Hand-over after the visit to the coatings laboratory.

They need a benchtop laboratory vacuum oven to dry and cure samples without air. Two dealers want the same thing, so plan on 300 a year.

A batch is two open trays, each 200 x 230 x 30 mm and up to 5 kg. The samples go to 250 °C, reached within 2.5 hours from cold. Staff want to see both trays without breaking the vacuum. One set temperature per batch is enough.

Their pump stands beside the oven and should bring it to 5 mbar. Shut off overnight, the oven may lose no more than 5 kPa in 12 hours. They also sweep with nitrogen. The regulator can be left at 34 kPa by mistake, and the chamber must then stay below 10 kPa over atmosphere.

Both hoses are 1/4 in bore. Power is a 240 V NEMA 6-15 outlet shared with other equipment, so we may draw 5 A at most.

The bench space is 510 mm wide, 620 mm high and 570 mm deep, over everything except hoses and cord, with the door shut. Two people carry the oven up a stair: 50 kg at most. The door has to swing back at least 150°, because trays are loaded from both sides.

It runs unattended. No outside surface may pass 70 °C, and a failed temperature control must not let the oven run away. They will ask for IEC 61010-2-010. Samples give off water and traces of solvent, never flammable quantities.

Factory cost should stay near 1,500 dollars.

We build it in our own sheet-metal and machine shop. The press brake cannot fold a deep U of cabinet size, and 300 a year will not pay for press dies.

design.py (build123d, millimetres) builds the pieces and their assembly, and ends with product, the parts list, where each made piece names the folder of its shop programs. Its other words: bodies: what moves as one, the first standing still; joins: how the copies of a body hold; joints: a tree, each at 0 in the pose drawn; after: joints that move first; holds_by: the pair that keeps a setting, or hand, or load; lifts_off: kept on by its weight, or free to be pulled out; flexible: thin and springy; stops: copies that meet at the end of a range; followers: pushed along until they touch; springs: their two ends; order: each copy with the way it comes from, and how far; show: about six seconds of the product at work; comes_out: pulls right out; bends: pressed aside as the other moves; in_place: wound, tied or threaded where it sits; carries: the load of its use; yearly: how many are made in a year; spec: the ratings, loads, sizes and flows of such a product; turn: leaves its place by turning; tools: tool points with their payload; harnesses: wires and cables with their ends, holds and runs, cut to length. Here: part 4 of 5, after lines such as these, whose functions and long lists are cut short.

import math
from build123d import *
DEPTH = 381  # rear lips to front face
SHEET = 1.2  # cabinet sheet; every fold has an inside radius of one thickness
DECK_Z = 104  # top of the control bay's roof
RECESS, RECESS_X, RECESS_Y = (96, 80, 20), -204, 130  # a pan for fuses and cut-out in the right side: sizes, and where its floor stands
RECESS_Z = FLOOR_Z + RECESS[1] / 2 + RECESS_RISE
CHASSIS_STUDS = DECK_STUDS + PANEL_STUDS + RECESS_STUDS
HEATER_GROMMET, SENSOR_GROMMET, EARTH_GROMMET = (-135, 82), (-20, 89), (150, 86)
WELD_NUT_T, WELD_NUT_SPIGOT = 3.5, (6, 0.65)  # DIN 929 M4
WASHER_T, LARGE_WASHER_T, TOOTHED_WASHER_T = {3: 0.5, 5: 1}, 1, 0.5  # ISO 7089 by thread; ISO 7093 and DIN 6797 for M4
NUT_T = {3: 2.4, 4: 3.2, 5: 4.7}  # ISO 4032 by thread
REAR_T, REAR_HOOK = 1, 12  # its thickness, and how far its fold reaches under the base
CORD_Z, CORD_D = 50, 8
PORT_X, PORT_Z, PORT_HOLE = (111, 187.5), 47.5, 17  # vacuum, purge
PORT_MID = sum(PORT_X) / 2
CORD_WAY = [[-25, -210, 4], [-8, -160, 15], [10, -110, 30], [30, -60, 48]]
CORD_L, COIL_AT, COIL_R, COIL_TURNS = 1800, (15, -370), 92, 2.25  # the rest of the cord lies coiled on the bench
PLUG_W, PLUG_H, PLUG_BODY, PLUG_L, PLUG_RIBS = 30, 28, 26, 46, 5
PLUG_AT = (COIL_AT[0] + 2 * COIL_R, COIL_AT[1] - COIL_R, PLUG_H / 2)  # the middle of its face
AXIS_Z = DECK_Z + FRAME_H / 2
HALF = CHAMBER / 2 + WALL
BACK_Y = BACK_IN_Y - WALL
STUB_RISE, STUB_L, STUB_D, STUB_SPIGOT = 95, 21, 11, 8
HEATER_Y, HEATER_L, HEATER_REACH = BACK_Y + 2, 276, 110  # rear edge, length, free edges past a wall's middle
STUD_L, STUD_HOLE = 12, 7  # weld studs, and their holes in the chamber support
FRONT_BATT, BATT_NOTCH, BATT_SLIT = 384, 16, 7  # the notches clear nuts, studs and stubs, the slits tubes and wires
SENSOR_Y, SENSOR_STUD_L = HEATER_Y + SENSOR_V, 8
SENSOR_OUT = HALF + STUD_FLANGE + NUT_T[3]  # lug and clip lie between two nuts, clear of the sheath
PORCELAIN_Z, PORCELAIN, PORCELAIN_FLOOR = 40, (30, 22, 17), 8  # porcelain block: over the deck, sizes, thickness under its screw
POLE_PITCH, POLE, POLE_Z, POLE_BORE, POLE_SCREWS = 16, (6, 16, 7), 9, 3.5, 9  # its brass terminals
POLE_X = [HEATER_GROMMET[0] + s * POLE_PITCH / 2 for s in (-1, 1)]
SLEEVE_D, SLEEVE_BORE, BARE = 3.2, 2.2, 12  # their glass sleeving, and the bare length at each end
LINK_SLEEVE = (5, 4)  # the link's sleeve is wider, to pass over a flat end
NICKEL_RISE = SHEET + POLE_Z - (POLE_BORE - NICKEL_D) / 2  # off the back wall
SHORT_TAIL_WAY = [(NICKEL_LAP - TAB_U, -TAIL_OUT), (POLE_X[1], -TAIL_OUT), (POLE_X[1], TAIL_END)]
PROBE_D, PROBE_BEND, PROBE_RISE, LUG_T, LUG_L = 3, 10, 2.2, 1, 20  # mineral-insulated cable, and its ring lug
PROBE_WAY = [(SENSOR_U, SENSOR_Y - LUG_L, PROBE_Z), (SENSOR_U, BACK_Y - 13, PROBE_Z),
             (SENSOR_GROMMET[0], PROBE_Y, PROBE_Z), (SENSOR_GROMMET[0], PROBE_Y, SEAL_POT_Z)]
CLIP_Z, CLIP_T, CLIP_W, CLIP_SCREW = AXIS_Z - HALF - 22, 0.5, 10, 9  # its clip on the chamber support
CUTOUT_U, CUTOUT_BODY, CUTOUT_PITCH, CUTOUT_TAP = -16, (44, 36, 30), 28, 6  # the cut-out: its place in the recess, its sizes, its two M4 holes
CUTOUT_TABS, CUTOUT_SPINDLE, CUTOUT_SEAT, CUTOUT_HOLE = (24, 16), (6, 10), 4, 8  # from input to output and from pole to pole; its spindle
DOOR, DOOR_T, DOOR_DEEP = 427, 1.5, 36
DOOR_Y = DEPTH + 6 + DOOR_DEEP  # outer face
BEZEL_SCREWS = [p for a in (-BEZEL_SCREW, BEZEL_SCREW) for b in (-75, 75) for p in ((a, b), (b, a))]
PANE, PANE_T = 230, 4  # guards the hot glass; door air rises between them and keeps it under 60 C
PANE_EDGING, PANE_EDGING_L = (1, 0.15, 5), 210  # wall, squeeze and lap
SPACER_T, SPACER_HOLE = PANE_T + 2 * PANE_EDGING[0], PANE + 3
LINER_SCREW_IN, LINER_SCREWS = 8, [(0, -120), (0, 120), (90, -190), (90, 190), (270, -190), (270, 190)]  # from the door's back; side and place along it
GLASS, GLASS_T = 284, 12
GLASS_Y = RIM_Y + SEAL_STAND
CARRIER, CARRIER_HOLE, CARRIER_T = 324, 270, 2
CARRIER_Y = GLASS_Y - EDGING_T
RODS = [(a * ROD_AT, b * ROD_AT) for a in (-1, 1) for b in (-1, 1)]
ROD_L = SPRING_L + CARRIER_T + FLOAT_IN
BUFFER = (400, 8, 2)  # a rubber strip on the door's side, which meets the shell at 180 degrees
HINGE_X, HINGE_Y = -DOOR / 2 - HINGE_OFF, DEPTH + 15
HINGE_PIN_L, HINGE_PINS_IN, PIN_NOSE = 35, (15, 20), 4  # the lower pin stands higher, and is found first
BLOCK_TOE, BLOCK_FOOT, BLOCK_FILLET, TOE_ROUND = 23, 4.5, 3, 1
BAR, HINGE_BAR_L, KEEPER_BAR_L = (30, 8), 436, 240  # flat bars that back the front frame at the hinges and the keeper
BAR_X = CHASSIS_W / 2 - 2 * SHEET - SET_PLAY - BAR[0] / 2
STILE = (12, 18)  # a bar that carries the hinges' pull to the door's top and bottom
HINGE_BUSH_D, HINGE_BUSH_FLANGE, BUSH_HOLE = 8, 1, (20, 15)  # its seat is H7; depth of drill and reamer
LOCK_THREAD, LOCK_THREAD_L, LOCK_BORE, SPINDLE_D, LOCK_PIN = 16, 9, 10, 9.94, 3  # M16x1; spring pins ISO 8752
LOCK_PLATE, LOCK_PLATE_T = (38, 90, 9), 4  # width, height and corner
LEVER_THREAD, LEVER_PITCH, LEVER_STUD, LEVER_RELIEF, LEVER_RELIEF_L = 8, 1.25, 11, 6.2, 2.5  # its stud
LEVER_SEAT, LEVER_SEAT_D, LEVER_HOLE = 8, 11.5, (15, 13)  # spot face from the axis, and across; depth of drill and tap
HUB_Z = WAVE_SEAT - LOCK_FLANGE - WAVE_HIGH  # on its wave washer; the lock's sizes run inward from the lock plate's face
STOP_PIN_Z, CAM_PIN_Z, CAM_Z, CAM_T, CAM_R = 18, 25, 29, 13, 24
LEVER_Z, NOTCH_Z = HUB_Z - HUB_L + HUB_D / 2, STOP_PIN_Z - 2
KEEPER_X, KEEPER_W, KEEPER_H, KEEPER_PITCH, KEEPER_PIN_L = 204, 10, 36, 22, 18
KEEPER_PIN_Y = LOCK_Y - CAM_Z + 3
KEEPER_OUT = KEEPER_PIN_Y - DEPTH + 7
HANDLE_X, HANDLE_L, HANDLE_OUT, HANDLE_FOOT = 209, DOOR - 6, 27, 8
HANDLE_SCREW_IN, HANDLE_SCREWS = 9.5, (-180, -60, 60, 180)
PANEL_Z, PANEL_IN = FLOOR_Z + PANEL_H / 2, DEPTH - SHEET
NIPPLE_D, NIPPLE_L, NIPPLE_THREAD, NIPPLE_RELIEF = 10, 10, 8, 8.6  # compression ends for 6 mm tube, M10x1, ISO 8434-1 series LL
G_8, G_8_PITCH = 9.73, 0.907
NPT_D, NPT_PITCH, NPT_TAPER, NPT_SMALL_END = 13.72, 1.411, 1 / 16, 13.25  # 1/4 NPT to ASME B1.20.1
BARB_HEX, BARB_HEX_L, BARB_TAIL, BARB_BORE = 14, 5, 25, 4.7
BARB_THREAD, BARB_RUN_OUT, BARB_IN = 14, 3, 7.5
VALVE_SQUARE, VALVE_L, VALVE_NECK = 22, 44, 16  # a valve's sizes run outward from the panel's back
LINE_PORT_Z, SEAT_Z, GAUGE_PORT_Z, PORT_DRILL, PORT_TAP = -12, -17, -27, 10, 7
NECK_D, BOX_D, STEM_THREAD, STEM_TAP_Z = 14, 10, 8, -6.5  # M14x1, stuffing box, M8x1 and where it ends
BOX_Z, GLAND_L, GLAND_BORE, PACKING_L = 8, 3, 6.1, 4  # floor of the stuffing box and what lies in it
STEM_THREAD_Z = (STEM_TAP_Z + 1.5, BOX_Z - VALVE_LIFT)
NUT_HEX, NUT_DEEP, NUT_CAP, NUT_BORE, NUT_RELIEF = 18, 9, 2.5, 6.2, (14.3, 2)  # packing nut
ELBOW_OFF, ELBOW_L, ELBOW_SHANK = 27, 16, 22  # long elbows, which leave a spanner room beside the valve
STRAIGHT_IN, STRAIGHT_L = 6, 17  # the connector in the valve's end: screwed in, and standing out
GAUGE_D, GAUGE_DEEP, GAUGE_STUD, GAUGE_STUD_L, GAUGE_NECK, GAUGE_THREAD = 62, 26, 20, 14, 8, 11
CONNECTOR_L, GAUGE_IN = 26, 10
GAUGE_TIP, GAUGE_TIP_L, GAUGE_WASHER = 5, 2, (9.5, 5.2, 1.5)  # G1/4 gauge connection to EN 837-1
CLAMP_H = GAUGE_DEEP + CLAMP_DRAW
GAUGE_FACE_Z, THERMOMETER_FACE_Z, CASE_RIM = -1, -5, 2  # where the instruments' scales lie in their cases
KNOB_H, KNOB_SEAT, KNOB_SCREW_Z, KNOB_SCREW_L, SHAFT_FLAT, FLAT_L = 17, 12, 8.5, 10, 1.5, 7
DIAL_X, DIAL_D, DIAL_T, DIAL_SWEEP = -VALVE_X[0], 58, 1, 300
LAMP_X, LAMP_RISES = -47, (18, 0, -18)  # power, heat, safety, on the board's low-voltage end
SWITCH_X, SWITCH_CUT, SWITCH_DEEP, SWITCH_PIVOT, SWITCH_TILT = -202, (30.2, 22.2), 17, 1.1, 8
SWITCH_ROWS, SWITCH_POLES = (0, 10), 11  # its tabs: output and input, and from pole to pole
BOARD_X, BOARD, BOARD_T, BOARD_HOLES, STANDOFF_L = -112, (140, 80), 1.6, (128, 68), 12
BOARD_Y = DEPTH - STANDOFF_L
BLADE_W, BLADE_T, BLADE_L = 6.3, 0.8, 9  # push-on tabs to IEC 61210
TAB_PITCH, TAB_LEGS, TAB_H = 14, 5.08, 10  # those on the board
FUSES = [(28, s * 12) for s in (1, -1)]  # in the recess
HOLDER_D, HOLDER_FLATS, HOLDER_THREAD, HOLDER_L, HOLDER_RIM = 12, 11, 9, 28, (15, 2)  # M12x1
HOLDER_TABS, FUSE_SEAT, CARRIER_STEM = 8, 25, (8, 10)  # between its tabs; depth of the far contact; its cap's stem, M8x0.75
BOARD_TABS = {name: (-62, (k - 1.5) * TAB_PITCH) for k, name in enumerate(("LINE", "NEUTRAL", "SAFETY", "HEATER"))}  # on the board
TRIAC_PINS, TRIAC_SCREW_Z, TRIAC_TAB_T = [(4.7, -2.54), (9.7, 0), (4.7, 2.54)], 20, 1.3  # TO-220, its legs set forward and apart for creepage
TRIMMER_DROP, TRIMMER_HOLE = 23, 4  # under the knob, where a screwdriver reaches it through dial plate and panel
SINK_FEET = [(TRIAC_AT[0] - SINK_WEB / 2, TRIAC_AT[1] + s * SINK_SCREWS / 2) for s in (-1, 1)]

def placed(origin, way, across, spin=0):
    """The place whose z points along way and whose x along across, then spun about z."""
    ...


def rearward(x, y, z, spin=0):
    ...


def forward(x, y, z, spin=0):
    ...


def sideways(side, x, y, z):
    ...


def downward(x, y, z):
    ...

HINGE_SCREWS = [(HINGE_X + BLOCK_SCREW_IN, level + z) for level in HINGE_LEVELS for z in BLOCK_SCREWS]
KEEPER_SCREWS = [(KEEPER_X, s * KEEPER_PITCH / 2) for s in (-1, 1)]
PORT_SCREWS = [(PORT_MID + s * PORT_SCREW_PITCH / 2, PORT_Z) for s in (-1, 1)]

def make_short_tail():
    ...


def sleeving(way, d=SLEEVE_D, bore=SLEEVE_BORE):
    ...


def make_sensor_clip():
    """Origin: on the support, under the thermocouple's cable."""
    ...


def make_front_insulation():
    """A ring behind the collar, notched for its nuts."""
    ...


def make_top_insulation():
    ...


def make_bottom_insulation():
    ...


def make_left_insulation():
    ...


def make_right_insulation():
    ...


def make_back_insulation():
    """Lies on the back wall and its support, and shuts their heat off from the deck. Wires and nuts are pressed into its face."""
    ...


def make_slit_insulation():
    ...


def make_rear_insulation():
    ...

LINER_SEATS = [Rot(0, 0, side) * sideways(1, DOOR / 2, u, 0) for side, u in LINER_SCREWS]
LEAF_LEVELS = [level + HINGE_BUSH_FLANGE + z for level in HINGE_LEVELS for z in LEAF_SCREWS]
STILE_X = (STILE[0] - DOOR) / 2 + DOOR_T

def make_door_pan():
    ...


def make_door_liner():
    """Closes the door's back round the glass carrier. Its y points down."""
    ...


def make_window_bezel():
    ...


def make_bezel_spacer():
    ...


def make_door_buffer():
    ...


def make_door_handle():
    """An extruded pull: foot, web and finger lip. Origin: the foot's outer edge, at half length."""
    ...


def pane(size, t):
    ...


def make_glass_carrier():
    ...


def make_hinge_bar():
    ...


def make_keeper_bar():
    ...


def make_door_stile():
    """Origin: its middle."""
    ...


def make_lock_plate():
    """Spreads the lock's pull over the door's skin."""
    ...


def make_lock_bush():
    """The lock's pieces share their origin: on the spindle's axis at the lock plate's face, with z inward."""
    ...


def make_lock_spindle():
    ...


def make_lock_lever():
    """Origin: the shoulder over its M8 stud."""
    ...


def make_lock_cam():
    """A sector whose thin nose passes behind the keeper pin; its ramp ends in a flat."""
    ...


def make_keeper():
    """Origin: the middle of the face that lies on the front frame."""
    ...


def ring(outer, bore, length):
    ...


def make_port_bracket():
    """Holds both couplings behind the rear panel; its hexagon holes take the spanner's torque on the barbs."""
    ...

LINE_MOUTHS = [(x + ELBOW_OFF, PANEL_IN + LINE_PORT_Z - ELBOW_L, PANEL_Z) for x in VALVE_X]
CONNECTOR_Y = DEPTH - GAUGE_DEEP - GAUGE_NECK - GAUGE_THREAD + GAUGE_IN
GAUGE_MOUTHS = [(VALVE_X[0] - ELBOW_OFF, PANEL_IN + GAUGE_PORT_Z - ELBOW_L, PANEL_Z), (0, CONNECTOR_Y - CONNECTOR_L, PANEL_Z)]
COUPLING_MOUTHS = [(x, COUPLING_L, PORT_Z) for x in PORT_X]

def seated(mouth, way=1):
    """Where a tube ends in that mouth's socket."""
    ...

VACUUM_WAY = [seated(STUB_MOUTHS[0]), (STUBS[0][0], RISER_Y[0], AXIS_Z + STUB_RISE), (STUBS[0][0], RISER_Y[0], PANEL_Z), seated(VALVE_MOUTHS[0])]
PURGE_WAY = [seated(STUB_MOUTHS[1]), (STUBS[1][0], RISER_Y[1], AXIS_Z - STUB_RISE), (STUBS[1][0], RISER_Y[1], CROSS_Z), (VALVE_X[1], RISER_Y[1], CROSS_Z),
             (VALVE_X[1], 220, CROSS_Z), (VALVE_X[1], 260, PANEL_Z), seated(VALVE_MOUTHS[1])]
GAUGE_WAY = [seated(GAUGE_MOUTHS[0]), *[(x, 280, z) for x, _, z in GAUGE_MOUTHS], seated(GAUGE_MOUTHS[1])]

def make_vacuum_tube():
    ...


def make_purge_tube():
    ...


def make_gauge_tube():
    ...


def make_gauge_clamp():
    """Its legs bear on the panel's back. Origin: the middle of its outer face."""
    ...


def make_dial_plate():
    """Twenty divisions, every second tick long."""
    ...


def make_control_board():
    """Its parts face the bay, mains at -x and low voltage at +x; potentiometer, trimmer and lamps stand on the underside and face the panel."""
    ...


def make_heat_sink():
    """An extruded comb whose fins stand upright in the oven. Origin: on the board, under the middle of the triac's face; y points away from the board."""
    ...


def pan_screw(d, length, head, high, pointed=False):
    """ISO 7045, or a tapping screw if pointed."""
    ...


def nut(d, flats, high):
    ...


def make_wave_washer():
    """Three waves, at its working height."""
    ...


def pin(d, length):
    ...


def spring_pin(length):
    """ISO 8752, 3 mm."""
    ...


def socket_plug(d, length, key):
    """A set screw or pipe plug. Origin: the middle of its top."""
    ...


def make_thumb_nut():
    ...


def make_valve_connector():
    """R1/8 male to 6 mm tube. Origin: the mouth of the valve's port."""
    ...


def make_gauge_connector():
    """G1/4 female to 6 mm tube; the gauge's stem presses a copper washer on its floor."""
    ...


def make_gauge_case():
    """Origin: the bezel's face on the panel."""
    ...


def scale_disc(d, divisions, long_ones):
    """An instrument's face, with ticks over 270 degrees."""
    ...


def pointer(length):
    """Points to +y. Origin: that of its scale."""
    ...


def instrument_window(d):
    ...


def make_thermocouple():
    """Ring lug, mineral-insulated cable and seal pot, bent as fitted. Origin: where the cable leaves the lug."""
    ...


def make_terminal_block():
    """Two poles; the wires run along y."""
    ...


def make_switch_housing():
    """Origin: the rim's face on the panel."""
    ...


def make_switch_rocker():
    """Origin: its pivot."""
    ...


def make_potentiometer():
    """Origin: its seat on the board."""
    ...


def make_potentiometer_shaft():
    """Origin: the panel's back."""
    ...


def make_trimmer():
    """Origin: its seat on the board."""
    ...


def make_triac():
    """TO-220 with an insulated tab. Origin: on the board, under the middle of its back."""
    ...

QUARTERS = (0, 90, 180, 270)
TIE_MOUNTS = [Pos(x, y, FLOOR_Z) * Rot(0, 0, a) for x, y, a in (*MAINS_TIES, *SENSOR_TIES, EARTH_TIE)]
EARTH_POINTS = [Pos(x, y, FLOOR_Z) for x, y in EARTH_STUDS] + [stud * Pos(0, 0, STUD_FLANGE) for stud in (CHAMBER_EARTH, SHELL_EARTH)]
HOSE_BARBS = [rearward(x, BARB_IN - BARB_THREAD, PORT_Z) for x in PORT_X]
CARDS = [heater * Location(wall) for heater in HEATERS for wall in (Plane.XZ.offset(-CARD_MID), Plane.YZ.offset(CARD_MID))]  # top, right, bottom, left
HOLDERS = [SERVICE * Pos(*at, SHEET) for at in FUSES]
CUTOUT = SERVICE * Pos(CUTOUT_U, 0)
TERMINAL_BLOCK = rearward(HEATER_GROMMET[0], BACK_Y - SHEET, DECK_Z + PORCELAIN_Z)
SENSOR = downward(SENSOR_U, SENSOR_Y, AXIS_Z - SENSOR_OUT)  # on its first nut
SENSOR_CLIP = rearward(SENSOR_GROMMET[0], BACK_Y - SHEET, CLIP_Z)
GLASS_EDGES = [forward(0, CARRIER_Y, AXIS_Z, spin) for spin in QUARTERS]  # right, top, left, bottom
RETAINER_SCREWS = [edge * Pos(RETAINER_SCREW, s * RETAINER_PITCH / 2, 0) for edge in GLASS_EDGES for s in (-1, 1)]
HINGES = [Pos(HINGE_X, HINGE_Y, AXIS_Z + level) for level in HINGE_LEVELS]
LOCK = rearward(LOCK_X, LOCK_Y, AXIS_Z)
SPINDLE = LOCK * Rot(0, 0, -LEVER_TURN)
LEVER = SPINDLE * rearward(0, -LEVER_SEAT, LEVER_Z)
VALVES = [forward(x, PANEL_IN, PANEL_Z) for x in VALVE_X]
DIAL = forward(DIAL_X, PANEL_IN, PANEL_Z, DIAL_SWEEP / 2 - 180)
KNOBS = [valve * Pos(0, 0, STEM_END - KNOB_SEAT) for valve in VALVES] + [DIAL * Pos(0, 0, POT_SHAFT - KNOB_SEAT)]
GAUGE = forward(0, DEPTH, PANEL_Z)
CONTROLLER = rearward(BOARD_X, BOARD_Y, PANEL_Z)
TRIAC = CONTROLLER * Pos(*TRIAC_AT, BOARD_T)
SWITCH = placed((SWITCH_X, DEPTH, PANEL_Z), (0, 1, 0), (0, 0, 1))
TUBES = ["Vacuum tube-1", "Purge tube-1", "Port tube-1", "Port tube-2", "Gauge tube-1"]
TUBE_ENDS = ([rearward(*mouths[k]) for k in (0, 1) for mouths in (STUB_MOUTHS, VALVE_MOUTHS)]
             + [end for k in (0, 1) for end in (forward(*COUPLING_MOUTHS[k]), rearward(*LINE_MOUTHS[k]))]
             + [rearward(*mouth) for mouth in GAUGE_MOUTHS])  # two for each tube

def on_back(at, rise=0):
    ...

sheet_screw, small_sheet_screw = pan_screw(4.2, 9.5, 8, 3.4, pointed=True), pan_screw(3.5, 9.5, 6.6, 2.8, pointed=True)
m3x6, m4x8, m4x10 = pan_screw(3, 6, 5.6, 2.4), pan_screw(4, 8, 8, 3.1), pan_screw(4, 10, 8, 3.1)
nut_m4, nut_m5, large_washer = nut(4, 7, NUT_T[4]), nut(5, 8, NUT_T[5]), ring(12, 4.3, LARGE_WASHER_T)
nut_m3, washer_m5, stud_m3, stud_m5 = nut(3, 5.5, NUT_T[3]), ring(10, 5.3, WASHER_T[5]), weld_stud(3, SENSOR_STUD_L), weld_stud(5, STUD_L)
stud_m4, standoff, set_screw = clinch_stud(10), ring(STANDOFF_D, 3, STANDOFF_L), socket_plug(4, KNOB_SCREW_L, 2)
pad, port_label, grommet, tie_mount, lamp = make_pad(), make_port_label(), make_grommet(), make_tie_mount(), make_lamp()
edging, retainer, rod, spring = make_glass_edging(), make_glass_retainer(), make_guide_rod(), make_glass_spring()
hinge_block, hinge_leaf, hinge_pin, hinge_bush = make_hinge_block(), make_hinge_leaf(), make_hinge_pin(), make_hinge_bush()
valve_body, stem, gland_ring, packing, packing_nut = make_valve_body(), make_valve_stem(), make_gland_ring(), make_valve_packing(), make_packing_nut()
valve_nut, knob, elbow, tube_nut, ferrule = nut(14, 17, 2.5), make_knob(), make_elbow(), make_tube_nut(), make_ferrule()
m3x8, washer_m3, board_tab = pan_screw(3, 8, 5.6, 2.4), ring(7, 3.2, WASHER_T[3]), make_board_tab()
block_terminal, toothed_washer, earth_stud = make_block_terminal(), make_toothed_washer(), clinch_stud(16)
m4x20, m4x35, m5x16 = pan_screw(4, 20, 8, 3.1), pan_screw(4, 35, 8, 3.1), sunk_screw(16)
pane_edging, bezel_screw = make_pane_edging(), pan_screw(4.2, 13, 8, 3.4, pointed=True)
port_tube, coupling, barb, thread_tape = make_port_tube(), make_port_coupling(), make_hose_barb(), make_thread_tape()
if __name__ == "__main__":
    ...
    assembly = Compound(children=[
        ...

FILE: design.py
        on_back(SHORT_TAIL_WAY[0], NICKEL_RISE) * make_short_tail(),  # Short tail-1
        on_back(SHORT_TAIL_WAY[0], NICKEL_RISE) * sleeving(SHORT_TAIL_WAY),  # Short sleeve-1
        TERMINAL_BLOCK * make_terminal_block(),  # Terminal block-1
        *[TERMINAL_BLOCK * Pos(s * POLE_PITCH / 2, 0, POLE_Z) * block_terminal for s in (-1, 1)],  # Block terminal
        TERMINAL_BLOCK * Pos(0, 0, PORCELAIN_FLOOR) * pan_screw(2.9, 13, 5.5, 2.4, pointed=True),  # Terminal block screw-1
        SENSOR * Pos(0, 0, HALF - SENSOR_OUT) * stud_m3,  # Sensor stud-1
        SENSOR * Pos(0, 0, LUG_T) * washer_m3,  # Sensor washer-1
        *[SENSOR * Pos(0, 0, z) * nut_m3 for z in (-NUT_T[3], LUG_T + WASHER_T[3])],  # Sensor nut
        Pos(*PROBE_WAY[0]) * make_thermocouple(),  # Thermocouple-1
        SENSOR_CLIP * make_sensor_clip(),  # Sensor clip-1
        SENSOR_CLIP * Pos(CLIP_SCREW, 0, CLIP_T) * pan_screw(2.9, 6.5, 5.5, 2.4, pointed=True),  # Clip screw-1
        Pos(0, 0, AXIS_Z) * make_front_insulation(),  # Front insulation-1
        Pos(0, 0, AXIS_Z) * make_bottom_insulation(),  # Bottom insulation-1
        Pos(0, 0, AXIS_Z) * make_top_insulation(),  # Top insulation-1
        Pos(0, 0, AXIS_Z) * make_left_insulation(),  # Left insulation-1
        Pos(0, 0, AXIS_Z) * make_right_insulation(),  # Right insulation-1
        Pos(0, 0, AXIS_Z) * make_back_insulation(),  # Back insulation-1
        Pos(0, 0, AXIS_Z) * make_slit_insulation(),  # Slit insulation-1
        Pos(0, 0, AXIS_Z) * make_rear_insulation(),  # Rear insulation-1

        rearward(0, DOOR_Y, AXIS_Z) * make_door_pan(),  # Door pan-1
        forward(0, DOOR_Y - DOOR_DEEP, AXIS_Z, 180) * make_door_liner(),  # Door liner-1
        *[rearward(0, DOOR_Y - DOOR_DEEP + LINER_SCREW_IN, AXIS_Z) * seat * small_sheet_screw for seat in LINER_SEATS],  # Liner screw
        forward(0, DOOR_Y + PANE_EDGING[0], AXIS_Z) * pane(PANE, PANE_T),  # Outer pane-1
        *[forward(0, DOOR_Y, AXIS_Z, spin) * pane_edging for spin in QUARTERS],  # Pane edging
        forward(0, DOOR_Y, AXIS_Z) * make_bezel_spacer(),  # Bezel spacer-1
        forward(0, DOOR_Y + SPACER_T, AXIS_Z) * make_window_bezel(),  # Window bezel-1
        *[forward(x, DOOR_Y + SPACER_T + DOOR_T, AXIS_Z + z) * bezel_screw for x, z in BEZEL_SCREWS],  # Bezel screw
        placed((-DOOR / 2, DOOR_Y - 2 * DOOR_T - BUFFER[1] / 2, AXIS_Z), (-1, 0, 0), (0, 0, 1)) * make_door_buffer(),  # Door buffer-1
        Pos(HANDLE_X, DOOR_Y, AXIS_Z) * make_door_handle(),  # Door handle-1
        *[rearward(HANDLE_X - HANDLE_SCREW_IN, DOOR_Y - DOOR_T, AXIS_Z + z) * m4x8 for z in HANDLE_SCREWS],  # Handle screw
        *[rearward(x, DOOR_Y, AXIS_Z + z) * stud_m4 for x, z in RODS],  # Door stud
        *[rearward(x, DOOR_Y - DOOR_T, AXIS_Z + z) * rod for x, z in RODS],  # Guide rod
        *[rearward(x, DOOR_Y - DOOR_T, AXIS_Z + z) * spring for x, z in RODS],  # Glass spring
        *[rearward(x, DOOR_Y - DOOR_T - ROD_L, AXIS_Z + z) * large_washer for x, z in RODS],  # Rod washer
        *[rearward(x, DOOR_Y - DOOR_T - ROD_L - LARGE_WASHER_T, AXIS_Z + z) * m4x8 for x, z in RODS],  # Rod screw
        rearward(0, CARRIER_Y, AXIS_Z) * make_glass_carrier(),  # Glass carrier-1
        forward(0, GLASS_Y, AXIS_Z) * pane(GLASS, GLASS_T),  # Door glass-1
        *[edge * edging for edge in GLASS_EDGES],  # Glass edging
        *[edge * retainer for edge in GLASS_EDGES],  # Glass retainer
        *[place * downward(0, 0, -CARRIER_T) * m4x8 for place in RETAINER_SCREWS],  # Retainer screw
        *[place * Pos(0, 0, SHEET) * nut_m4 for place in RETAINER_SCREWS],  # Retainer nut
        *[hinge * hinge_block for hinge in HINGES],  # Hinge block
        *[hinge * Pos(0, 0, -deep) * hinge_pin for hinge, deep in zip(HINGES, HINGE_PINS_IN)],  # Hinge pin
        *[hinge * hinge_bush for hinge in HINGES],  # Hinge bush
        *[hinge * Pos(0, 0, HINGE_BUSH_FLANGE) * hinge_leaf for hinge in HINGES],  # Hinge leaf
        Pos(STILE_X, HINGE_Y, AXIS_Z) * make_door_stile(),  # Door stile-1
        *[way(STILE_X, HINGE_Y, AXIS_Z + s * DOOR / 2) * m4x10 for s, way in ((1, Pos), (-1, downward))],  # Stile screw
        *[sideways(1, STILE_X + STILE[0] / 2, HINGE_Y, AXIS_Z + z) * m4x20 for z in LEAF_LEVELS],  # Leaf screw
        Pos(-BAR_X, PANEL_IN - BAR[1] / 2, AXIS_Z) * make_hinge_bar(),  # Hinge bar-1
        *[forward(x, DEPTH + BLOCK_FOOT, AXIS_Z + z) * m5x16 for x, z in HINGE_SCREWS],  # Block screw
        Pos(BAR_X, PANEL_IN - BAR[1] / 2, AXIS_Z) * make_keeper_bar(),  # Keeper bar-1
        *[forward(x, DEPTH + KEEPER_OUT, AXIS_Z + z) * m4x35 for x, z in KEEPER_SCREWS],  # Keeper screw
        forward(KEEPER_X, DEPTH, AXIS_Z) * make_keeper(),  # Keeper-1
        sideways(-1, KEEPER_X + KEEPER_W / 2, KEEPER_PIN_Y, AXIS_Z) * pin(6, KEEPER_PIN_L),  # Keeper pin-1
        LOCK * make_lock_plate(),  # Lock plate-1
        LOCK * make_lock_bush(),  # Lock bush-1
        LOCK * Pos(0, 0, LOCK_PLATE_T + DOOR_T) * nut(16, 19, 2.5),  # Lock nut-1
        LOCK * Pos(0, 0, HUB_Z) * make_wave_washer(),  # Wave washer-1
        SPINDLE * make_lock_spindle(),  # Lock spindle-1
        LEVER * make_lock_lever(),  # Lock lever-1
        LOCK * make_lock_cam(),  # Lock cam-1
        LOCK * sideways(1, -7, 0, STOP_PIN_Z) * spring_pin(14),  # Stop pin-1
        LOCK * sideways(1, -8, 0, CAM_PIN_Z) * spring_pin(16),  # Cam pin-1

        *[valve * valve_body for valve in VALVES],  # Valve body
        *[valve * stem for valve in VALVES],  # Valve stem
        *[valve * Pos(0, 0, BOX_Z + z) * gland_ring for valve in VALVES for z in (0, GLAND_L + PACKING_L)],  # Gland ring
        *[valve * Pos(0, 0, BOX_Z + GLAND_L) * packing for valve in VALVES],  # Valve packing
        *[valve * Pos(0, 0, BOX_Z + 2 * GLAND_L + PACKING_L) * packing_nut for valve in VALVES],  # Packing nut
        *[valve * Pos(0, 0, SHEET) * valve_nut for valve in VALVES],  # Valve panel nut
        *[place * knob for place in KNOBS],  # Knob
        *[place * forward(0, SHAFT_FLAT + KNOB_SCREW_L, KNOB_SCREW_Z) * set_screw for place in KNOBS],  # Knob screw
        *[rearward(*mouth, spin) * Pos(0, 0, -ELBOW_L) * elbow for mouth, spin in zip((*LINE_MOUTHS, GAUGE_MOUTHS[0]), (0, 0, 180))],  # Elbow
        *[valve * downward(0, 0, -VALVE_L) * make_valve_connector() for valve in VALVES],  # Valve connector
        VALVES[1] * sideways(1, VALVE_SQUARE / 2 + 2, 0, GAUGE_PORT_Z) * socket_plug(G_8, 8, 5),  # Pipe plug-1
        Pos(*VACUUM_WAY[0]) * make_vacuum_tube(),  # Vacuum tube-1
        Pos(*PURGE_WAY[0]) * make_purge_tube(),  # Purge tube-1
        *[Pos(*seated(mouth, -1)) * port_tube for mouth in COUPLING_MOUTHS],  # Port tube
        Pos(*GAUGE_WAY[0]) * make_gauge_tube(),  # Gauge tube-1
        *[end * tube_nut for end in TUBE_ENDS],  # Tube nut
        *[end * ferrule for end in TUBE_ENDS],  # Ferrule
        forward(PORT_MID, 0, PORT_Z) * make_port_bracket(),  # Port bracket-1
        *[forward(x, 0, PORT_Z) * coupling for x in PORT_X],  # Port coupling
        *[rearward(x, -REAR_T, z) * small_sheet_screw for x, z in PORT_SCREWS],  # Port screw
        *[place * barb for place in HOSE_BARBS],  # Hose barb
        *[place * Pos(0, 0, BARB_IN - BARB_THREAD) * thread_tape for place in HOSE_BARBS],  # Thread tape

        GAUGE * make_gauge_case(),  # Gauge case-1
        GAUGE * Pos(0, 0, GAUGE_FACE_Z) * scale_disc(GAUGE_D - 2 * CASE_RIM, 30, 6),  # Gauge scale-1
        GAUGE * Pos(0, 0, GAUGE_FACE_Z) * Rot(0, 0, -135) * pointer(23),  # Gauge pointer-1
        GAUGE * Pos(0, 0, 3) * instrument_window(GAUGE_D - 2 * CASE_RIM),  # Gauge window-1
        GAUGE * Pos(0, 0, -CLAMP_H - SHEET) * make_gauge_clamp(),  # Gauge clamp-1
        *[GAUGE * downward(s * GAUGE_STUD, 0, -CLAMP_H - SHEET) * make_thumb_nut() for s in (-1, 1)],  # Thumb nut
        rearward(0, CONNECTOR_Y, PANEL_Z) * make_gauge_connector(),  # Gauge connector-1
        rearward(0, CONNECTOR_Y - GAUGE_IN, PANEL_Z) * ring(*GAUGE_WASHER),  # Gauge washer-1
        SWITCH * make_switch_housing(),  # Power switch-1
        SWITCH * Pos(0, 0, SWITCH_PIVOT) * Rot(0, -SWITCH_TILT, 0) * make_switch_rocker(),  # Switch rocker-1
        CONTROLLER * make_control_board(),  # Control board-1
        *[CONTROLLER * Pos(*at, BOARD_T) * board_tab for at in BOARD_TABS.values()],  # Board tab
        TRIAC * make_triac(),  # Triac-1
        TRIAC * Rot(90, 0, 0) * make_heat_sink(),  # Heat sink-1
        TRIAC * sideways(1, TRIAC_TAB_T, 0, TRIAC_SCREW_Z) * washer_m3,  # Triac washer-1
        TRIAC * sideways(1, TRIAC_TAB_T + WASHER_T[3], 0, TRIAC_SCREW_Z) * m3x8,  # Triac screw-1
        *[CONTROLLER * downward(*at, 0) * m3x8 for at in SINK_FEET],  # Sink screw
        *[rearward(BOARD_X, DEPTH, PANEL_Z) * hole * standoff for hole in GridLocations(*BOARD_HOLES, 2, 2)],  # Standoff
        *[rearward(BOARD_X, BOARD_Y - BOARD_T, PANEL_Z) * hole * m3x6 for hole in GridLocations(*BOARD_HOLES, 2, 2)],  # Board screw
        forward(DIAL_X, BOARD_Y, PANEL_Z) * make_potentiometer(),  # Potentiometer-1
        DIAL * make_potentiometer_shaft(),  # Potentiometer shaft-1
        forward(DIAL_X, DEPTH + DIAL_T, PANEL_Z) * nut(7, 10, 2),  # Potentiometer nut-1
        forward(DIAL_X, DEPTH, PANEL_Z) * make_dial_plate(),  # Dial plate-1
        forward(DIAL_X, BOARD_Y, PANEL_Z - TRIMMER_DROP) * make_trimmer(),  # Trimmer-1
        forward(LAMP_X, BOARD_Y, PANEL_Z + LAMP_RISES[0]) * lamp,  # Power lamp-1
        forward(LAMP_X, BOARD_Y, PANEL_Z + LAMP_RISES[1]) * lamp,  # Heat lamp-1
        forward(LAMP_X, BOARD_Y, PANEL_Z + LAMP_RISES[2]) * lamp,  # Safety lamp-1
    ])


# ---- The product
ABOVE, BELOW, FRONT, REAR, LEFT, RIGHT = [0, 0, 1], [0, 0, -1], [0, 1, 0], [0, -1, 0], [1, 0, 0], [-1, 0, 0]
STAINLESS, WHITE, GALVANISED, BLACK = "stainless steel 304", "#e9e8ec paint", "galvanised steel", "black anodised aluminium"


def each(name, first, last=None):
    """Copies 1 to first, or first to last."""
    return [f"{name}-{k}" for k in (range(first, last + 1) if last else range(1, first + 1))]


def put(copies, way, travel=30):
    return {"put": [copies] if isinstance(copies, str) else copies, "from": way, "travel": travel}


def made(names, material, finish, **more):
    return {name: {"folder": name.lower().replace(" ", "_"), "material": material, "finish": finish, **more} for name in names.split(", ")}


def standard(names, size, **more):
    return {name: {"bought": size, **more} for name in names.split(", ")}


def unit(name, material, finish, grams, *threads):
    return {"bought": name, "material": material, "finish": finish, "grams": grams, **({"threads": list(threads)} if threads else {})}


def thread(male, d, pitch, start, end):
    """Its ends are points, or heights on the piece's z axis."""
    start, end = ([*p] if isinstance(p, tuple) else [0, 0, p] for p in (start, end))
    return {"male": male, "d": d, "pitch": pitch, "from": start, "to": end}  # NPT and R threads taper 1 in 16


def nipple_thread(mouth):
    return thread(True, NIPPLE_D, 1, mouth, mouth - NIPPLE_THREAD)


def weld_studs(d, pitch, length, grams):
    return unit(f"weld stud M{d} x {length}, ISO 13918 PT, stainless A2", STAINLESS, "stainless steel", grams, thread(True, d, pitch, 1, length))


def wool(thick, wide, long, grams):
    return unit(f"glass-fibre insulation batt {wide} x {long} x {thick}, 32 kg/m3, 540 C", "glass wool", "#e6d58a matt", grams)


def valve_steps(k):
    return {"group": f"valve {k}", "steps": [
        {"put": [f"Valve body-{k}"]}, put(f"Valve stem-{k}", FRONT, 45), put(f"Gland ring-{2 * k - 1}", FRONT, 35),
        put(f"Valve packing-{k}", FRONT, 35), put(f"Gland ring-{2 * k}", FRONT, 35),
        put(f"Elbow-{k}", LEFT), put("Elbow-3" if k == 1 else "Pipe plug-1", RIGHT), put(f"Valve connector-{k}", REAR)]}


def card_steps(k):
    face = Plane(CARDS[k - 1]).z_dir
    return {"group": f"card {k}", "steps": [
        {"put": [f"Winding card-{k}"]}, put(f"Heater tab-{k}", [*face]), {"put": [f"Heater element-{k}"], "in_place": "wound"},
        put(each("Mica packer", 4 * k - 3, 4 * k - 2), [*face]), put(each("Mica packer", 4 * k - 1, 4 * k), [*-face])]}


def heater_steps(k, first, second):
    """first, second: the ways that its walls face. The bridged cards are laid between the micas in the sheath, and the liner's hems slide over the stack."""
    out = Vector(first) + Vector(second)
    winding = {"group": f"winding {k}", "steps": [
        {"put": [f"Heater bridge-{k}"]}, card_steps(2 * k - 1), put(f"@card {2 * k - 1}", [*-Vector(second)]), card_steps(2 * k), put(f"@card {2 * k}", [*-Vector(first)])]}
    stack = [put(c, [*-out]) for c in (f"Outer mica-{k}", f"@winding {k}", f"Inner mica-{k}")]
    return [{"group": f"heater {k}", "steps": [{"put": [f"Heater sheath-{k}"]}, winding, *stack, put(f"Heater liner-{k}", FRONT, HEATER_L + 10)]},
            put(f"@heater {k}", [*out], 400)]


def nickel_steps(wire, sleeve, way):
    """Sleeved at the bench, then spot welded to its tabs."""
    return [{"group": f"sleeved {wire}", "steps": [{"put": [wire]}, {"put": [sleeve], "along": wire}]}, put(f"@sleeved {wire}", way, 60)]


def tube_steps(k):
    """Nuts and ferrules go on at the bench; the tube is then pushed home from the rear, and its nut is tightened at the valve while the bay is open from above."""
    ends = ((2 * k + 1, REAR if TUBES[k].startswith("Port") else FRONT), (2 * k + 2, FRONT))
    steps = [put(f"{name}-{n}", way, 20) for n, way in ends for name in ("Tube nut", "Ferrule")]
    return [{"group": f"line {k}", "steps": [{"put": [TUBES[k]]}, *steps]}, put(f"@line {k}", REAR, DEPTH)]


def earth_steps(k, way):
    """Toothed washer and second nut, over the ring terminal on an earth point."""
    return [put(f"Earth washer-{k + 1}", way, 15), put(f"Earth nut-{2 * k + 2}", way, 15)]


GAUGE_UNIT = "panel vacuum gauge 63, -1 to 0 bar (30 inHg), G1/4 back entry, with clamp studs"
THERMOMETER_UNIT = "bimetal dial thermometer 44, 0 to 300 C, stem 4 x 125"
SWITCH_UNIT = "snap-in mains rocker switch, 2-pole, 250 V 16 A, 6.3 mm tabs"
POT_UNIT = "upright board potentiometer, cermet, 10k linear 10%, 10.8 high, M7 bush, 6 mm D shaft"
CUTOUT_UNIT = "capillary safety thermostat, thermal cut-out, 50 to 330 C, manual reset, fail-safe, 2-pole, 250 V 16 A, 6.3 mm tabs, bulb 5 x 65"
PORCELAIN_UNIT = "porcelain terminal block, 2 poles, 6 mm2, 450 V, 350 C"
PLUG_UNIT = "NEMA mains plug 6-15P, 250 V, moulded on cord SJT 18/3"
HOLDER_UNIT = "shock-safe panel fuse holder for 5 x 20 cartridges, slotted screw cap, M12x1, 250 V 10 A, 6.3 mm tabs"
VALVE_PORTS = [thread(False, G_8, G_8_PITCH, (s * VALVE_SQUARE / 2, 0, z), (s * (VALVE_SQUARE / 2 - PORT_TAP), 0, z)) for s, z in ((-1, LINE_PORT_Z), (1, GAUGE_PORT_Z))]
VALVE_PORTS += [thread(False, G_8, G_8_PITCH, -VALVE_L, PORT_TAP - VALVE_L)]
WALL_WAYS, EDGE_WAYS = (ABOVE, LEFT, BELOW, RIGHT), (RIGHT, ABOVE, LEFT, BELOW)
BASE_STUDS = each("Base stud", len(CHASSIS_STUDS)) + each("Earth stud", 3)
VALVE_NAMES = ("vacuum valve", "purge valve")
DOOR_OPEN = {"lock": 90, "door": 120}
BARB_TIP_Y = BARB_IN - BARB_THREAD - BARB_HEX_L - BARB_TAIL

# Supply: 240 V, 4.2 A from the plug, through the cord, a fuse in each pole, the two-pole thermal cutout and the two-pole switch to LINE and NEUTRAL on the board.
# Both poles are live, 120 V to earth. The 6.3 A fuses carry 65% of their rating, 71% at 264 V, and are changed from outside.
# Earth: the cord has its own stud on the base, and leads run from two more to chamber and shell. Toothed washers bond deck and control panel;
# the bare rear panel's screws cut into bare holes in the shell. The door carries nothing electric.
# Heaters: HEATER (triac), porcelain block, heater 1, link, heater 2, block, SAFETY (relay); 58.8 ohms and 980 W cold.
# The cutout has its own bulb and setting, 20 C over the wall's working heat, and is set and reset in the recess.
# An earth fault in a heater overloads the card at one end: the thermocouple watches that on the floor, the cutout that on the right wall.
# Nickel tails cross the wool. The PTFE leads end in its last third over the deck, under 150 C, in bare nickel ferrules and a nickel ring
# Sensor: the thermocouple's yellow and red leads to the board's plug. Dial and lamps run on the board's own 12 V, earthed through a standoff.
AMPS = 4.2
HEATER_PATHS = [  # from the porcelain block to the link
    ["Long tail-1", "Heater tab-2", "Heater element-2", "Heater bridge-1", "Heater element-1", "Heater tab-1", "Top link-1"],
    ["Short tail-1", "Heater tab-3", "Heater element-3", "Heater bridge-2", "Heater element-4", "Heater tab-4", "Top link-1"],
]
JACKET_IN = 45
COIL_WAY = [[*(Vector(*COIL_AT, CORD_D / 2) + Vector(-COIL_R, 0, CORD_D * a / 360).rotate(Axis.Z, a))] for a in range(round(360 * COIL_TURNS), -1, -45)]


def tab_end(name):
    """A receptacle on one of the board's tabs."""
    x, z = BOARD_TABS[name]
    return {"on": f"Board tab-{list(BOARD_TABS).index(name) + 1}", "by": "spade 6.3", "at": [BOARD_X + x, BOARD_Y - BOARD_T - TAB_H + 2, PANEL_Z + z], "out": REAR, "row": LEFT}


def switch_end(up, side=0):
    return {"on": "Power switch-1", "by": "spade 6.3", "at": [SWITCH_X + side, DEPTH - SWITCH_DEEP - 7, PANEL_Z + up], "out": REAR, "row": LEFT}


def fuse_end(side, pole):
    """A receptacle on a fuse holder: the cord's (1) on the tab of its far contact, the cut-out's (-1) on the other."""
    tab = HOLDERS[pole] * Pos(0, side * (-1) ** pole * HOLDER_TABS / 2, 2 - HOLDER_L - BLADE_L)
    return {"on": f"Fuse holder-{pole + 1}", "by": "spade 6.3", "at": [*tab.position], "out": LEFT, "row": FRONT}


def cutout_end(side, up=0):
    """A receptacle on the cut-out's input (1) or output (-1)."""
    tab = CUTOUT * Pos(side * CUTOUT_TABS[0] / 2, up * CUTOUT_TABS[1] / 2, 2 - CUTOUT_BODY[2] - BLADE_L)
    return {"on": "Thermal cutout-1", "by": "spade 6.3", "at": [*tab.position], "out": LEFT, "row": BELOW}


def ties(first):
    """A tie mount and the next, if there is one."""
    return {f"tie{n}": {"tie": f"Tie mount-{first + n}", "at": [*(mount * Pos(0, 0, 7)).position], "along": [*Plane(mount).y_dir]}
            for n, mount in enumerate(TIE_MOUNTS[first - 1:first + 1])}


def earth_end(stud, k, out):
    """A ring terminal on the first nut of an earth point."""
    seat = Plane(EARTH_POINTS[k] * Pos(0, 0, NUT_T[4]))
    return {"on": stud, "by": "ring M4", "at": [*seat.origin], "out": out, "row": [*seat.z_dir]}


def block_end(k):
    """A ferrule in the lower mouth of one of the porcelain block's terminals."""
    return {"on": f"Block terminal-{k}", "by": "ferrule", "at": [POLE_X[k - 1], BACK_Y - SHEET - POLE_Z, DECK_Z + PORCELAIN_Z - POLE[1] / 2], "out": BELOW}


HARNESSES = [
    *[{"name": f"{net.capitalize()} lead", "after": "@controls",
       "ends": {"switch": switch_end(SWITCH_ROWS[0], pole * SWITCH_POLES / 2), "board": tab_end(net)},
       "runs": [["switch", length, "board"]],
       "wires": [[net, "switch.1", "board.1", f"AWG18 600 V {colour}", AMPS]]}
      for net, pole, length, colour in (("LINE", -1, 85, "black"), ("NEUTRAL", 1, 65, "white"))],

    *[{"name": f"{name} fuse lead", "after": "@recess",
       "ends": {"fuse": fuse_end(-1, pole), "cutout": cutout_end(1, (-1) ** pole)},
       "runs": [["fuse", 60, "cutout"]],
       "wires": [[name[0], "fuse.1", "cutout.1", f"AWG18 600 V {colour}", AMPS]]}
      for pole, (name, colour) in enumerate((("Line", "black"), ("Neutral", "white")))],
    {"name": "Mains leads", "after": "@controls",
     "ends": {"switch": {**switch_end(SWITCH_ROWS[1]), "pitch": SWITCH_POLES}, "cutout": {**cutout_end(-1), "pitch": CUTOUT_TABS[1]}},
     "holds": ties(1),
     "runs": [["cutout", 92, "tie0", 65, "tie1", 105, "switch"]],
     "wires": [["L", "cutout.1", "switch.1", "AWG18 600 V black", AMPS], ["N", "cutout.2", "switch.2", "AWG18 600 V white", AMPS]]},
    {"name": "Heater leads", "after": "Support screw-2",
     "ends": {"first": block_end(1), "second": block_end(2), "triac": tab_end("HEATER"), "relay": tab_end("SAFETY")},
     "holds": {"fork": {"at": [*HEATER_GROMMET, DECK_Z + 4], "along": BELOW}, **ties(3), "split": {"at": [-165, 315, 60], "along": [-0.3, 1, 0.4]}},
     "runs": [["first", 25, "fork"], ["second", 25, "fork"], ["fork", 122, [*HEATER_GROMMET, DECK_Z - 20], "tie0", 135, "tie1", 95, "split"],
              ["split", 40, "triac"], ["split", 38, "relay"]],
     "wires": [["HEATER", "triac.1", "first.1", "AWG16 PTFE brown", AMPS], ["SAFETY", "relay.1", "second.1", "AWG16 PTFE blue", AMPS]]},
    {"name": "Sensor leads", "after": "Support screw-2",
     "ends": {"sensor": {"on": "Thermocouple-1", "by": "lead", "at": [*PROBE_WAY[-1]], "out": BELOW, "row": LEFT, "pitch": 1.5},
              "board": {"board": "Control board-1", "ref": "J5", "fitted_in_place": True}},  # a screw-terminal plug
     "holds": ties(5),
     "runs": [{"via": ["sensor", 134, [*SENSOR_GROMMET, DECK_Z], [-5, 100, 75], [12, 122, 30], "tie0", 136, "tie1", 92, "board"], "cover": "twisted"}],
     "wires": [["TC+", "sensor.1", "board.1", "AWG24 PTFE yellow", 0.001], ["TC-", "sensor.2", "board.2", "AWG24 PTFE red", 0.001]]},
    {"name": "Chamber earth", "after": "Support screw-2",
     "ends": {"base": earth_end("Earth stud-2", 1, REAR), "chamber": earth_end("Chamber earth stud-1", 3, BELOW)},
     "runs": [["chamber", 150, [*EARTH_GROMMET, DECK_Z], "base"]],
     "wires": [["PE", "base.1", "chamber.1", "AWG16 PTFE green-yellow"]]},
    {"name": "Shell earth", "after": "Shell screw-12",
     "ends": {"base": earth_end("Earth stud-3", 2, LEFT), "shell": earth_end("Shell earth stud-1", 4, LEFT)},
     "runs": [["shell", 130, [-140, 20, 40], "base"]],
     "wires": [["PE", "base.1", "shell.1", "AWG16 green-yellow"]]},
    {"name": "Cord", "after": "Shell screw-12",
     "ends": {"plug": {"on": "Mains plug-1", "by": "mould", "at": [PLUG_AT[0] - PLUG_L, *PLUG_AT[1:]], "out": RIGHT},
              "strip": {"by": "strip", "at": [0, JACKET_IN, CORD_Z], "along": FRONT},
              "first": fuse_end(1, 0), "second": fuse_end(1, 1), "earth": earth_end("Earth stud-1", 0, FRONT)},
     "holds": {"bushing": {"by": "Cord bushing-1", "at": [0, 0, CORD_Z], "along": FRONT}, "fork": {"at": [-110, RECESS_Y - FUSES[0][0], RECESS_Z], "along": RIGHT}, **ties(7)},
     "runs": [["plug", CORD_L, *COIL_WAY, *CORD_WAY, "bushing", JACKET_IN, "strip"],
              {"via": ["strip", 134, "fork"], "cover": "sleeve"}, ["fork", 53, "first"], ["fork", 53, "second"],
              ["strip", 148, [25, 85, 70], [65, 85, 35], "tie0", 85, [55, 150, 11], "earth"]],  # the earth core is the last to come taut
     "cables": [{"kind": "3x0.82 black mains cord SJT", "d": CORD_D, "from": "plug", "to": "strip",
                 "cores": [["L", "1", "1", "black", AMPS], ["N", "2", "2", "white", AMPS], ["PE", "3", "3", "green-yellow"]]}],
     "wires": [["L", "strip.1", "first.1", "AWG18 black", AMPS], ["N", "strip.2", "second.1", "AWG18 white", AMPS], ["PE", "strip.3", "earth.1", "AWG18 green-yellow"]]},
]

product = {
    "name": "Benchtop vacuum oven",
    "yearly": 300,
    "pieces": {
        **made("Base, Control panel, Front frame, Shell left, Shell right, Shell top, Door pan", "steel DC01", WHITE),
        **made("Rear panel, Deck, Gauge clamp", "galvanised steel DX51D", GALVANISED),
        **made("Pad, Door buffer", "rubber EPDM", "black rubber"),
        **made("Rating label, Port label", "PET", "white plastic"),
        **made("Chamber half, Chamber back, Chamber collar, Chamber support, Shelf rail, Thermometer post, Sensor clip, Service recess", STAINLESS, "stainless steel"),
        **made("Chamber stub", STAINLESS, "stainless steel", threads=[nipple_thread(STUB_L)]),
        **made("Collar gasket, Inner mica, Winding card, Mica packer, Outer mica", "mica sheet", "#c9bfa0 plastic"),
        **made("Shelf, Dial plate", "aluminium 5052-H32", "aluminium"),
        **made("Door seal, Glass edging, Pane edging", "silicone", "#a8402a rubber"),  # heat-stabilised to 300 C
        **made("Heater liner, Heater sheath, Heater brace", "stainless steel 430", "stainless steel"),
        **made("Heater tab, Heater bridge, Long tail, Short tail, Top link, Bulb clip", "nickel alloy 200", "nickel"),
        **made("Window bezel, Bezel spacer, Lock plate", "aluminium 5052-H32", BLACK),
        **made("Door handle, Heat sink", "aluminium 6063-T6", BLACK),
        **made("Hinge block, Hinge leaf, Keeper, Knob", "aluminium 6061-T6", BLACK),
        **made("Hinge bar, Keeper bar, Door stile", "aluminium 6061-T6", "aluminium"),
        **made("Door liner, Glass carrier, Glass retainer, Port bracket, Vacuum tube, Purge tube, Port tube, Gauge tube", STAINLESS, "stainless steel"),
        **made("Glass spring", STAINLESS, "stainless steel"),
        **made("Guide rod, Collar bush", "stainless steel 303", "stainless steel"),
        **made("Lock bush", "brass C360", "nickel", threads=[thread(True, LOCK_THREAD, 1, DOOR_T, LOCK_THREAD_L)]),
        **made("Lock spindle", "stainless steel 303", "stainless steel", threads=[thread(False, LEVER_THREAD, LEVER_PITCH, (0, -LEVER_SEAT, LEVER_Z), (0, LEVER_HOLE[1] - LEVER_SEAT, LEVER_Z))]),
        **made("Lock lever", "stainless steel 303", "stainless steel", threads=[thread(True, LEVER_THREAD, LEVER_PITCH, -LEVER_RELIEF_L, -LEVER_STUD)]),
        **made("Lock cam, Gland ring", "brass C360", "brass"),
        **made("Valve body", "brass C360", "brass", threads=[thread(True, NECK_D, 1, VALVE_NECK, SHEET), thread(False, STEM_THREAD, 1, BOX_Z, STEM_TAP_Z), *VALVE_PORTS]),
        **made("Valve stem", "stainless steel 303", "stainless steel", threads=[thread(True, STEM_THREAD, 1, *STEM_THREAD_Z)]),
        **made("Valve packing", "PTFE", "white plastic"),
        **made("Packing nut", "brass C360", "brass", threads=[thread(False, NECK_D, 1, -NUT_DEEP, -NUT_RELIEF[1])]),
        **made("Hose barb", "brass C360", "brass", threads=[thread(True, NPT_D, NPT_PITCH, -BARB_THREAD, -BARB_RUN_OUT)]),
        **made("Control board", "FR4", "green plastic"),

        **standard("Rear screw, Frame screw, Support screw", "TAPPING 4.2x9.5", finish="zinc steel"),
        **standard("Bezel screw", "TAPPING 4.2x13", finish="zinc steel"),
        **standard("Port screw, Liner screw", "TAPPING 3.5x9.5", finish="zinc steel"),
        **standard("Terminal block screw", "TAPPING 2.9x13", finish="stainless steel"),
        **standard("Clip screw", "TAPPING 2.9x6.5", finish="stainless steel"),
        **standard("Board screw", "ISO7045 M3x6"),
        **standard("Triac screw, Sink screw", "ISO7045 M3x8"),
        **standard("Triac washer", "ISO7089 M3"),
        **standard("Cutout screw", "ISO7045 M4x6", finish="stainless steel"),
        **standard("Handle screw, Rod screw, Retainer screw", "ISO7045 M4x8", finish="stainless steel"),
        **standard("Collar screw, Stile screw", "ISO7045 M4x10", finish="stainless steel"),
        **standard("Keeper screw", "ISO7045 M4x35", finish="stainless steel"),
        **standard("Leaf screw", "ISO7045 M4x20", finish="stainless steel"),
        **standard("Block screw", "ISO10642 M5x16", finish="stainless steel"),
        **standard("Cutout nut, Sensor nut", "ISO4032 M3", finish="stainless steel"),
        **standard("Cutout washer, Sensor washer", "ISO7089 M3", finish="stainless steel"),
        **standard("Base nut, Earth nut, Retainer nut", "ISO4032 M4", finish="stainless steel"),
        **standard("Back nut, Brace nut", "ISO4032 M5", finish="stainless steel"),
        **standard("Back washer", "ISO7089 M5", finish="stainless steel"),
        **standard("Base stud, Door stud", "STUD M4x10"),
        **standard("Earth stud", "STUD M4x16"),
        **standard("Standoff", f"STANDOFF M3x{STANDOFF_L}"),
        **standard("Knob screw", "ISO4026 M4x10"),
        **standard("Thumb nut", "DIN466 M4"),
        "Shell screw": unit("wafer head tapping screw ST4.2 x 9.5", "zinc steel", "zinc steel", 1.4, thread(True, 4.2, -1.4, 0, -9.5)),
        "Collar nut": unit("weld nut DIN 929 M4, stainless A2", STAINLESS, "stainless steel", 1.4, thread(False, 4, 0.7, -WELD_NUT_SPIGOT[1], WELD_NUT_T - WELD_NUT_SPIGOT[1])),
        "Back stud": weld_studs(5, 0.8, STUD_L, 1.6),
        "Brace stud": weld_studs(5, 0.8, STUD_L, 1.6),
        "Cutout stud": weld_studs(3, 0.5, SENSOR_STUD_L, 0.5),
        "Sensor stud": weld_studs(3, 0.5, SENSOR_STUD_L, 0.5),
        "Chamber earth stud": weld_studs(4, 0.7, STUD_L, 1.1),
        "Shell earth stud": weld_studs(4, 0.7, STUD_L, 1.1),
        "Brace washer": {**unit("disc spring washer DIN 2093 12 x 5.2 x 0.5, 350 N, stainless 1.4122 for 400 C", "stainless spring steel", "stainless steel", 0.36), "flexible": True},
        "Wave washer": {**unit("wave spring washer 10 x 16 x 0.2, for 10 mm shaft, 30 N", "spring steel", "bright steel", 0.19), "flexible": True},
        **{name: unit("toothed lock washer DIN 6797 A M4, 8 x 0.5, stainless", STAINLESS, "stainless steel", 0.1) for name in ("Earth washer", "Base washer")},
        "Thread tape": unit("PTFE thread seal tape, 12 wide, three turns", "PTFE", "white plastic", 0.25),
        "Rod washer": unit("large washer ISO7093 M4, 12 x 1, stainless", STAINLESS, "stainless steel", 0.8),
        "Hinge pin": unit(f"hardened dowel pin 6 m6 x {HINGE_PIN_L} with a bullet nose, steel", "hardened steel, 60 HRC", "ground steel", 7.3),
        "Keeper pin": unit(f"hardened dowel pin 6 m6 x {KEEPER_PIN_L}, steel, ISO 8734", "hardened steel, 60 HRC", "ground steel", 4),
        "Stop pin": unit("slotted spring pin ISO 8752 3 x 14, heavy duty", "spring steel", "blackened steel", 0.4),
        "Cam pin": unit("slotted spring pin ISO 8752 3 x 16, heavy duty", "spring steel", "blackened steel", 0.5),
        "Lock nut": unit("thin panel nut M16x1, hexagon 19, 2.5 thick, brass", "brass", "nickel", 2.5, thread(False, 16, 1, 0, 2.5)),
        "Valve panel nut": unit("thin panel nut M14x1, hexagon 17, 2.5 thick, brass", "brass", "brass", 2.2, thread(False, 14, 1, 0, 2.5)),
        "Potentiometer nut": unit("thin panel nut M7x0.75, hexagon 10, 2 thick, brass", "brass", "nickel", 0.7, thread(False, 7, 0.75, 0, 2)),
        "Thumb screw": unit("knurled thumb screw M4 x 10, with collar, stainless", STAINLESS, "stainless steel", 8, thread(True, 4, 0.7, 0, -10)),
        "Hinge bush": unit("plastic plain bearing 6 x 8 x 10 with a 12 x 1 flange", "filled pa6 with solid lubricant", "dark grey plastic", 0.4),
        "Door glass": unit(f"toughened glass {GLASS} x {GLASS} x {GLASS_T}, edges ground", "glass", "clear", 2415),
        "Outer pane": unit(f"toughened oven-door glass {PANE} x {PANE} x {PANE_T}, heat-reflecting on its inner face, edges ground", "glass", "clear", 528),
        "Top insulation": wool(100, 265, 265, 215),
        "Bottom insulation": wool(100, 265, 265, 215),
        "Left insulation": wool(100, 455, 265, 380),
        "Right insulation": wool(100, 455, 265, 380),
        "Back insulation": wool(25, 455, 455, 155),
        "Slit insulation": wool(40, 455, 455, 260),
        "Rear insulation": wool(30, 455, 455, 190),
        "Front insulation": wool(25, FRONT_BATT, FRONT_BATT, 65),
        "Heater element": {**unit("heating ribbon, nichrome 80/20, 3 x 0.15, 2.42 ohm/m, 6.07 m for 60 V 245 W", "nichrome", "steel", 23), "flexible": True},
        **{f"{name} sleeve": unit(f"braided glass-fibre sleeving, bore {bore}, wall 0.5, heat cleaned, 550 C", "glass fibre fabric", "white fabric", grams)
           for name, bore, grams in (("Long", SLEEVE_BORE, 0.3), ("Short", SLEEVE_BORE, 0.3), ("Top", LINK_SLEEVE[1], 0.3))},
        "Terminal block": unit(PORCELAIN_UNIT, "porcelain", "white ceramic", 20),
        "Block terminal": unit(PORCELAIN_UNIT, "brass", "nickel", 5),
        "Fuse holder": unit(HOLDER_UNIT, "pa66", "black plastic", 5, thread(True, HOLDER_D, 1, 0, -HOLDER_THREAD), thread(False, CARRIER_STEM[0], 0.75, HOLDER_RIM[1], -CARRIER_STEM[1] - 2)),
        "Fuse carrier": unit(HOLDER_UNIT, "pa66", "black plastic", 1.5, thread(True, CARRIER_STEM[0], 0.75, HOLDER_RIM[1], -CARRIER_STEM[1])),
        "Holder nut": unit("thin panel nut M12x1, hexagon 15, 3 thick, nylon", "pa66", "black plastic", 0.3, thread(False, HOLDER_D, 1, 0, 3)),
        "Fuse": unit("ceramic cartridge fuse 5 x 20, T 6.3 A H, 250 V, IEC 60127-2", "ceramic", "white ceramic", 1),
        "Tube nut": unit("compression nut for 6 mm tube, M10x1, ISO 8434-1 LL, stainless", "stainless steel 316", "stainless steel", 6, thread(False, 10, 1, -7, 1)),
        "Ferrule": unit("compression ferrule (cutting ring) for 6 mm tube, ISO 8434-1 LL, stainless", "stainless steel 316", "stainless steel", 0.6),
        "Elbow": unit("long male elbow, R1/8 with thread sealant to 6 mm compression, ISO 8434-1 LL, stainless", "stainless steel 316", "stainless steel", 22, nipple_thread(ELBOW_L),
                      thread(True, G_8, G_8_PITCH, (-ELBOW_SHANK, 0, 0), (9 - ELBOW_SHANK, 0, 0))),
        "Valve connector": unit("male connector, R1/8 with thread sealant to 6 mm compression, ISO 8434-1 LL, stainless", "stainless steel 316", "stainless steel", 12,
                                nipple_thread(STRAIGHT_L), thread(True, G_8, G_8_PITCH, -STRAIGHT_IN, 2)),
        "Pipe plug": unit("socket pipe plug R1/8 with thread sealant, brass", "brass", "brass", 4, thread(True, G_8, G_8_PITCH, 0, -8)),
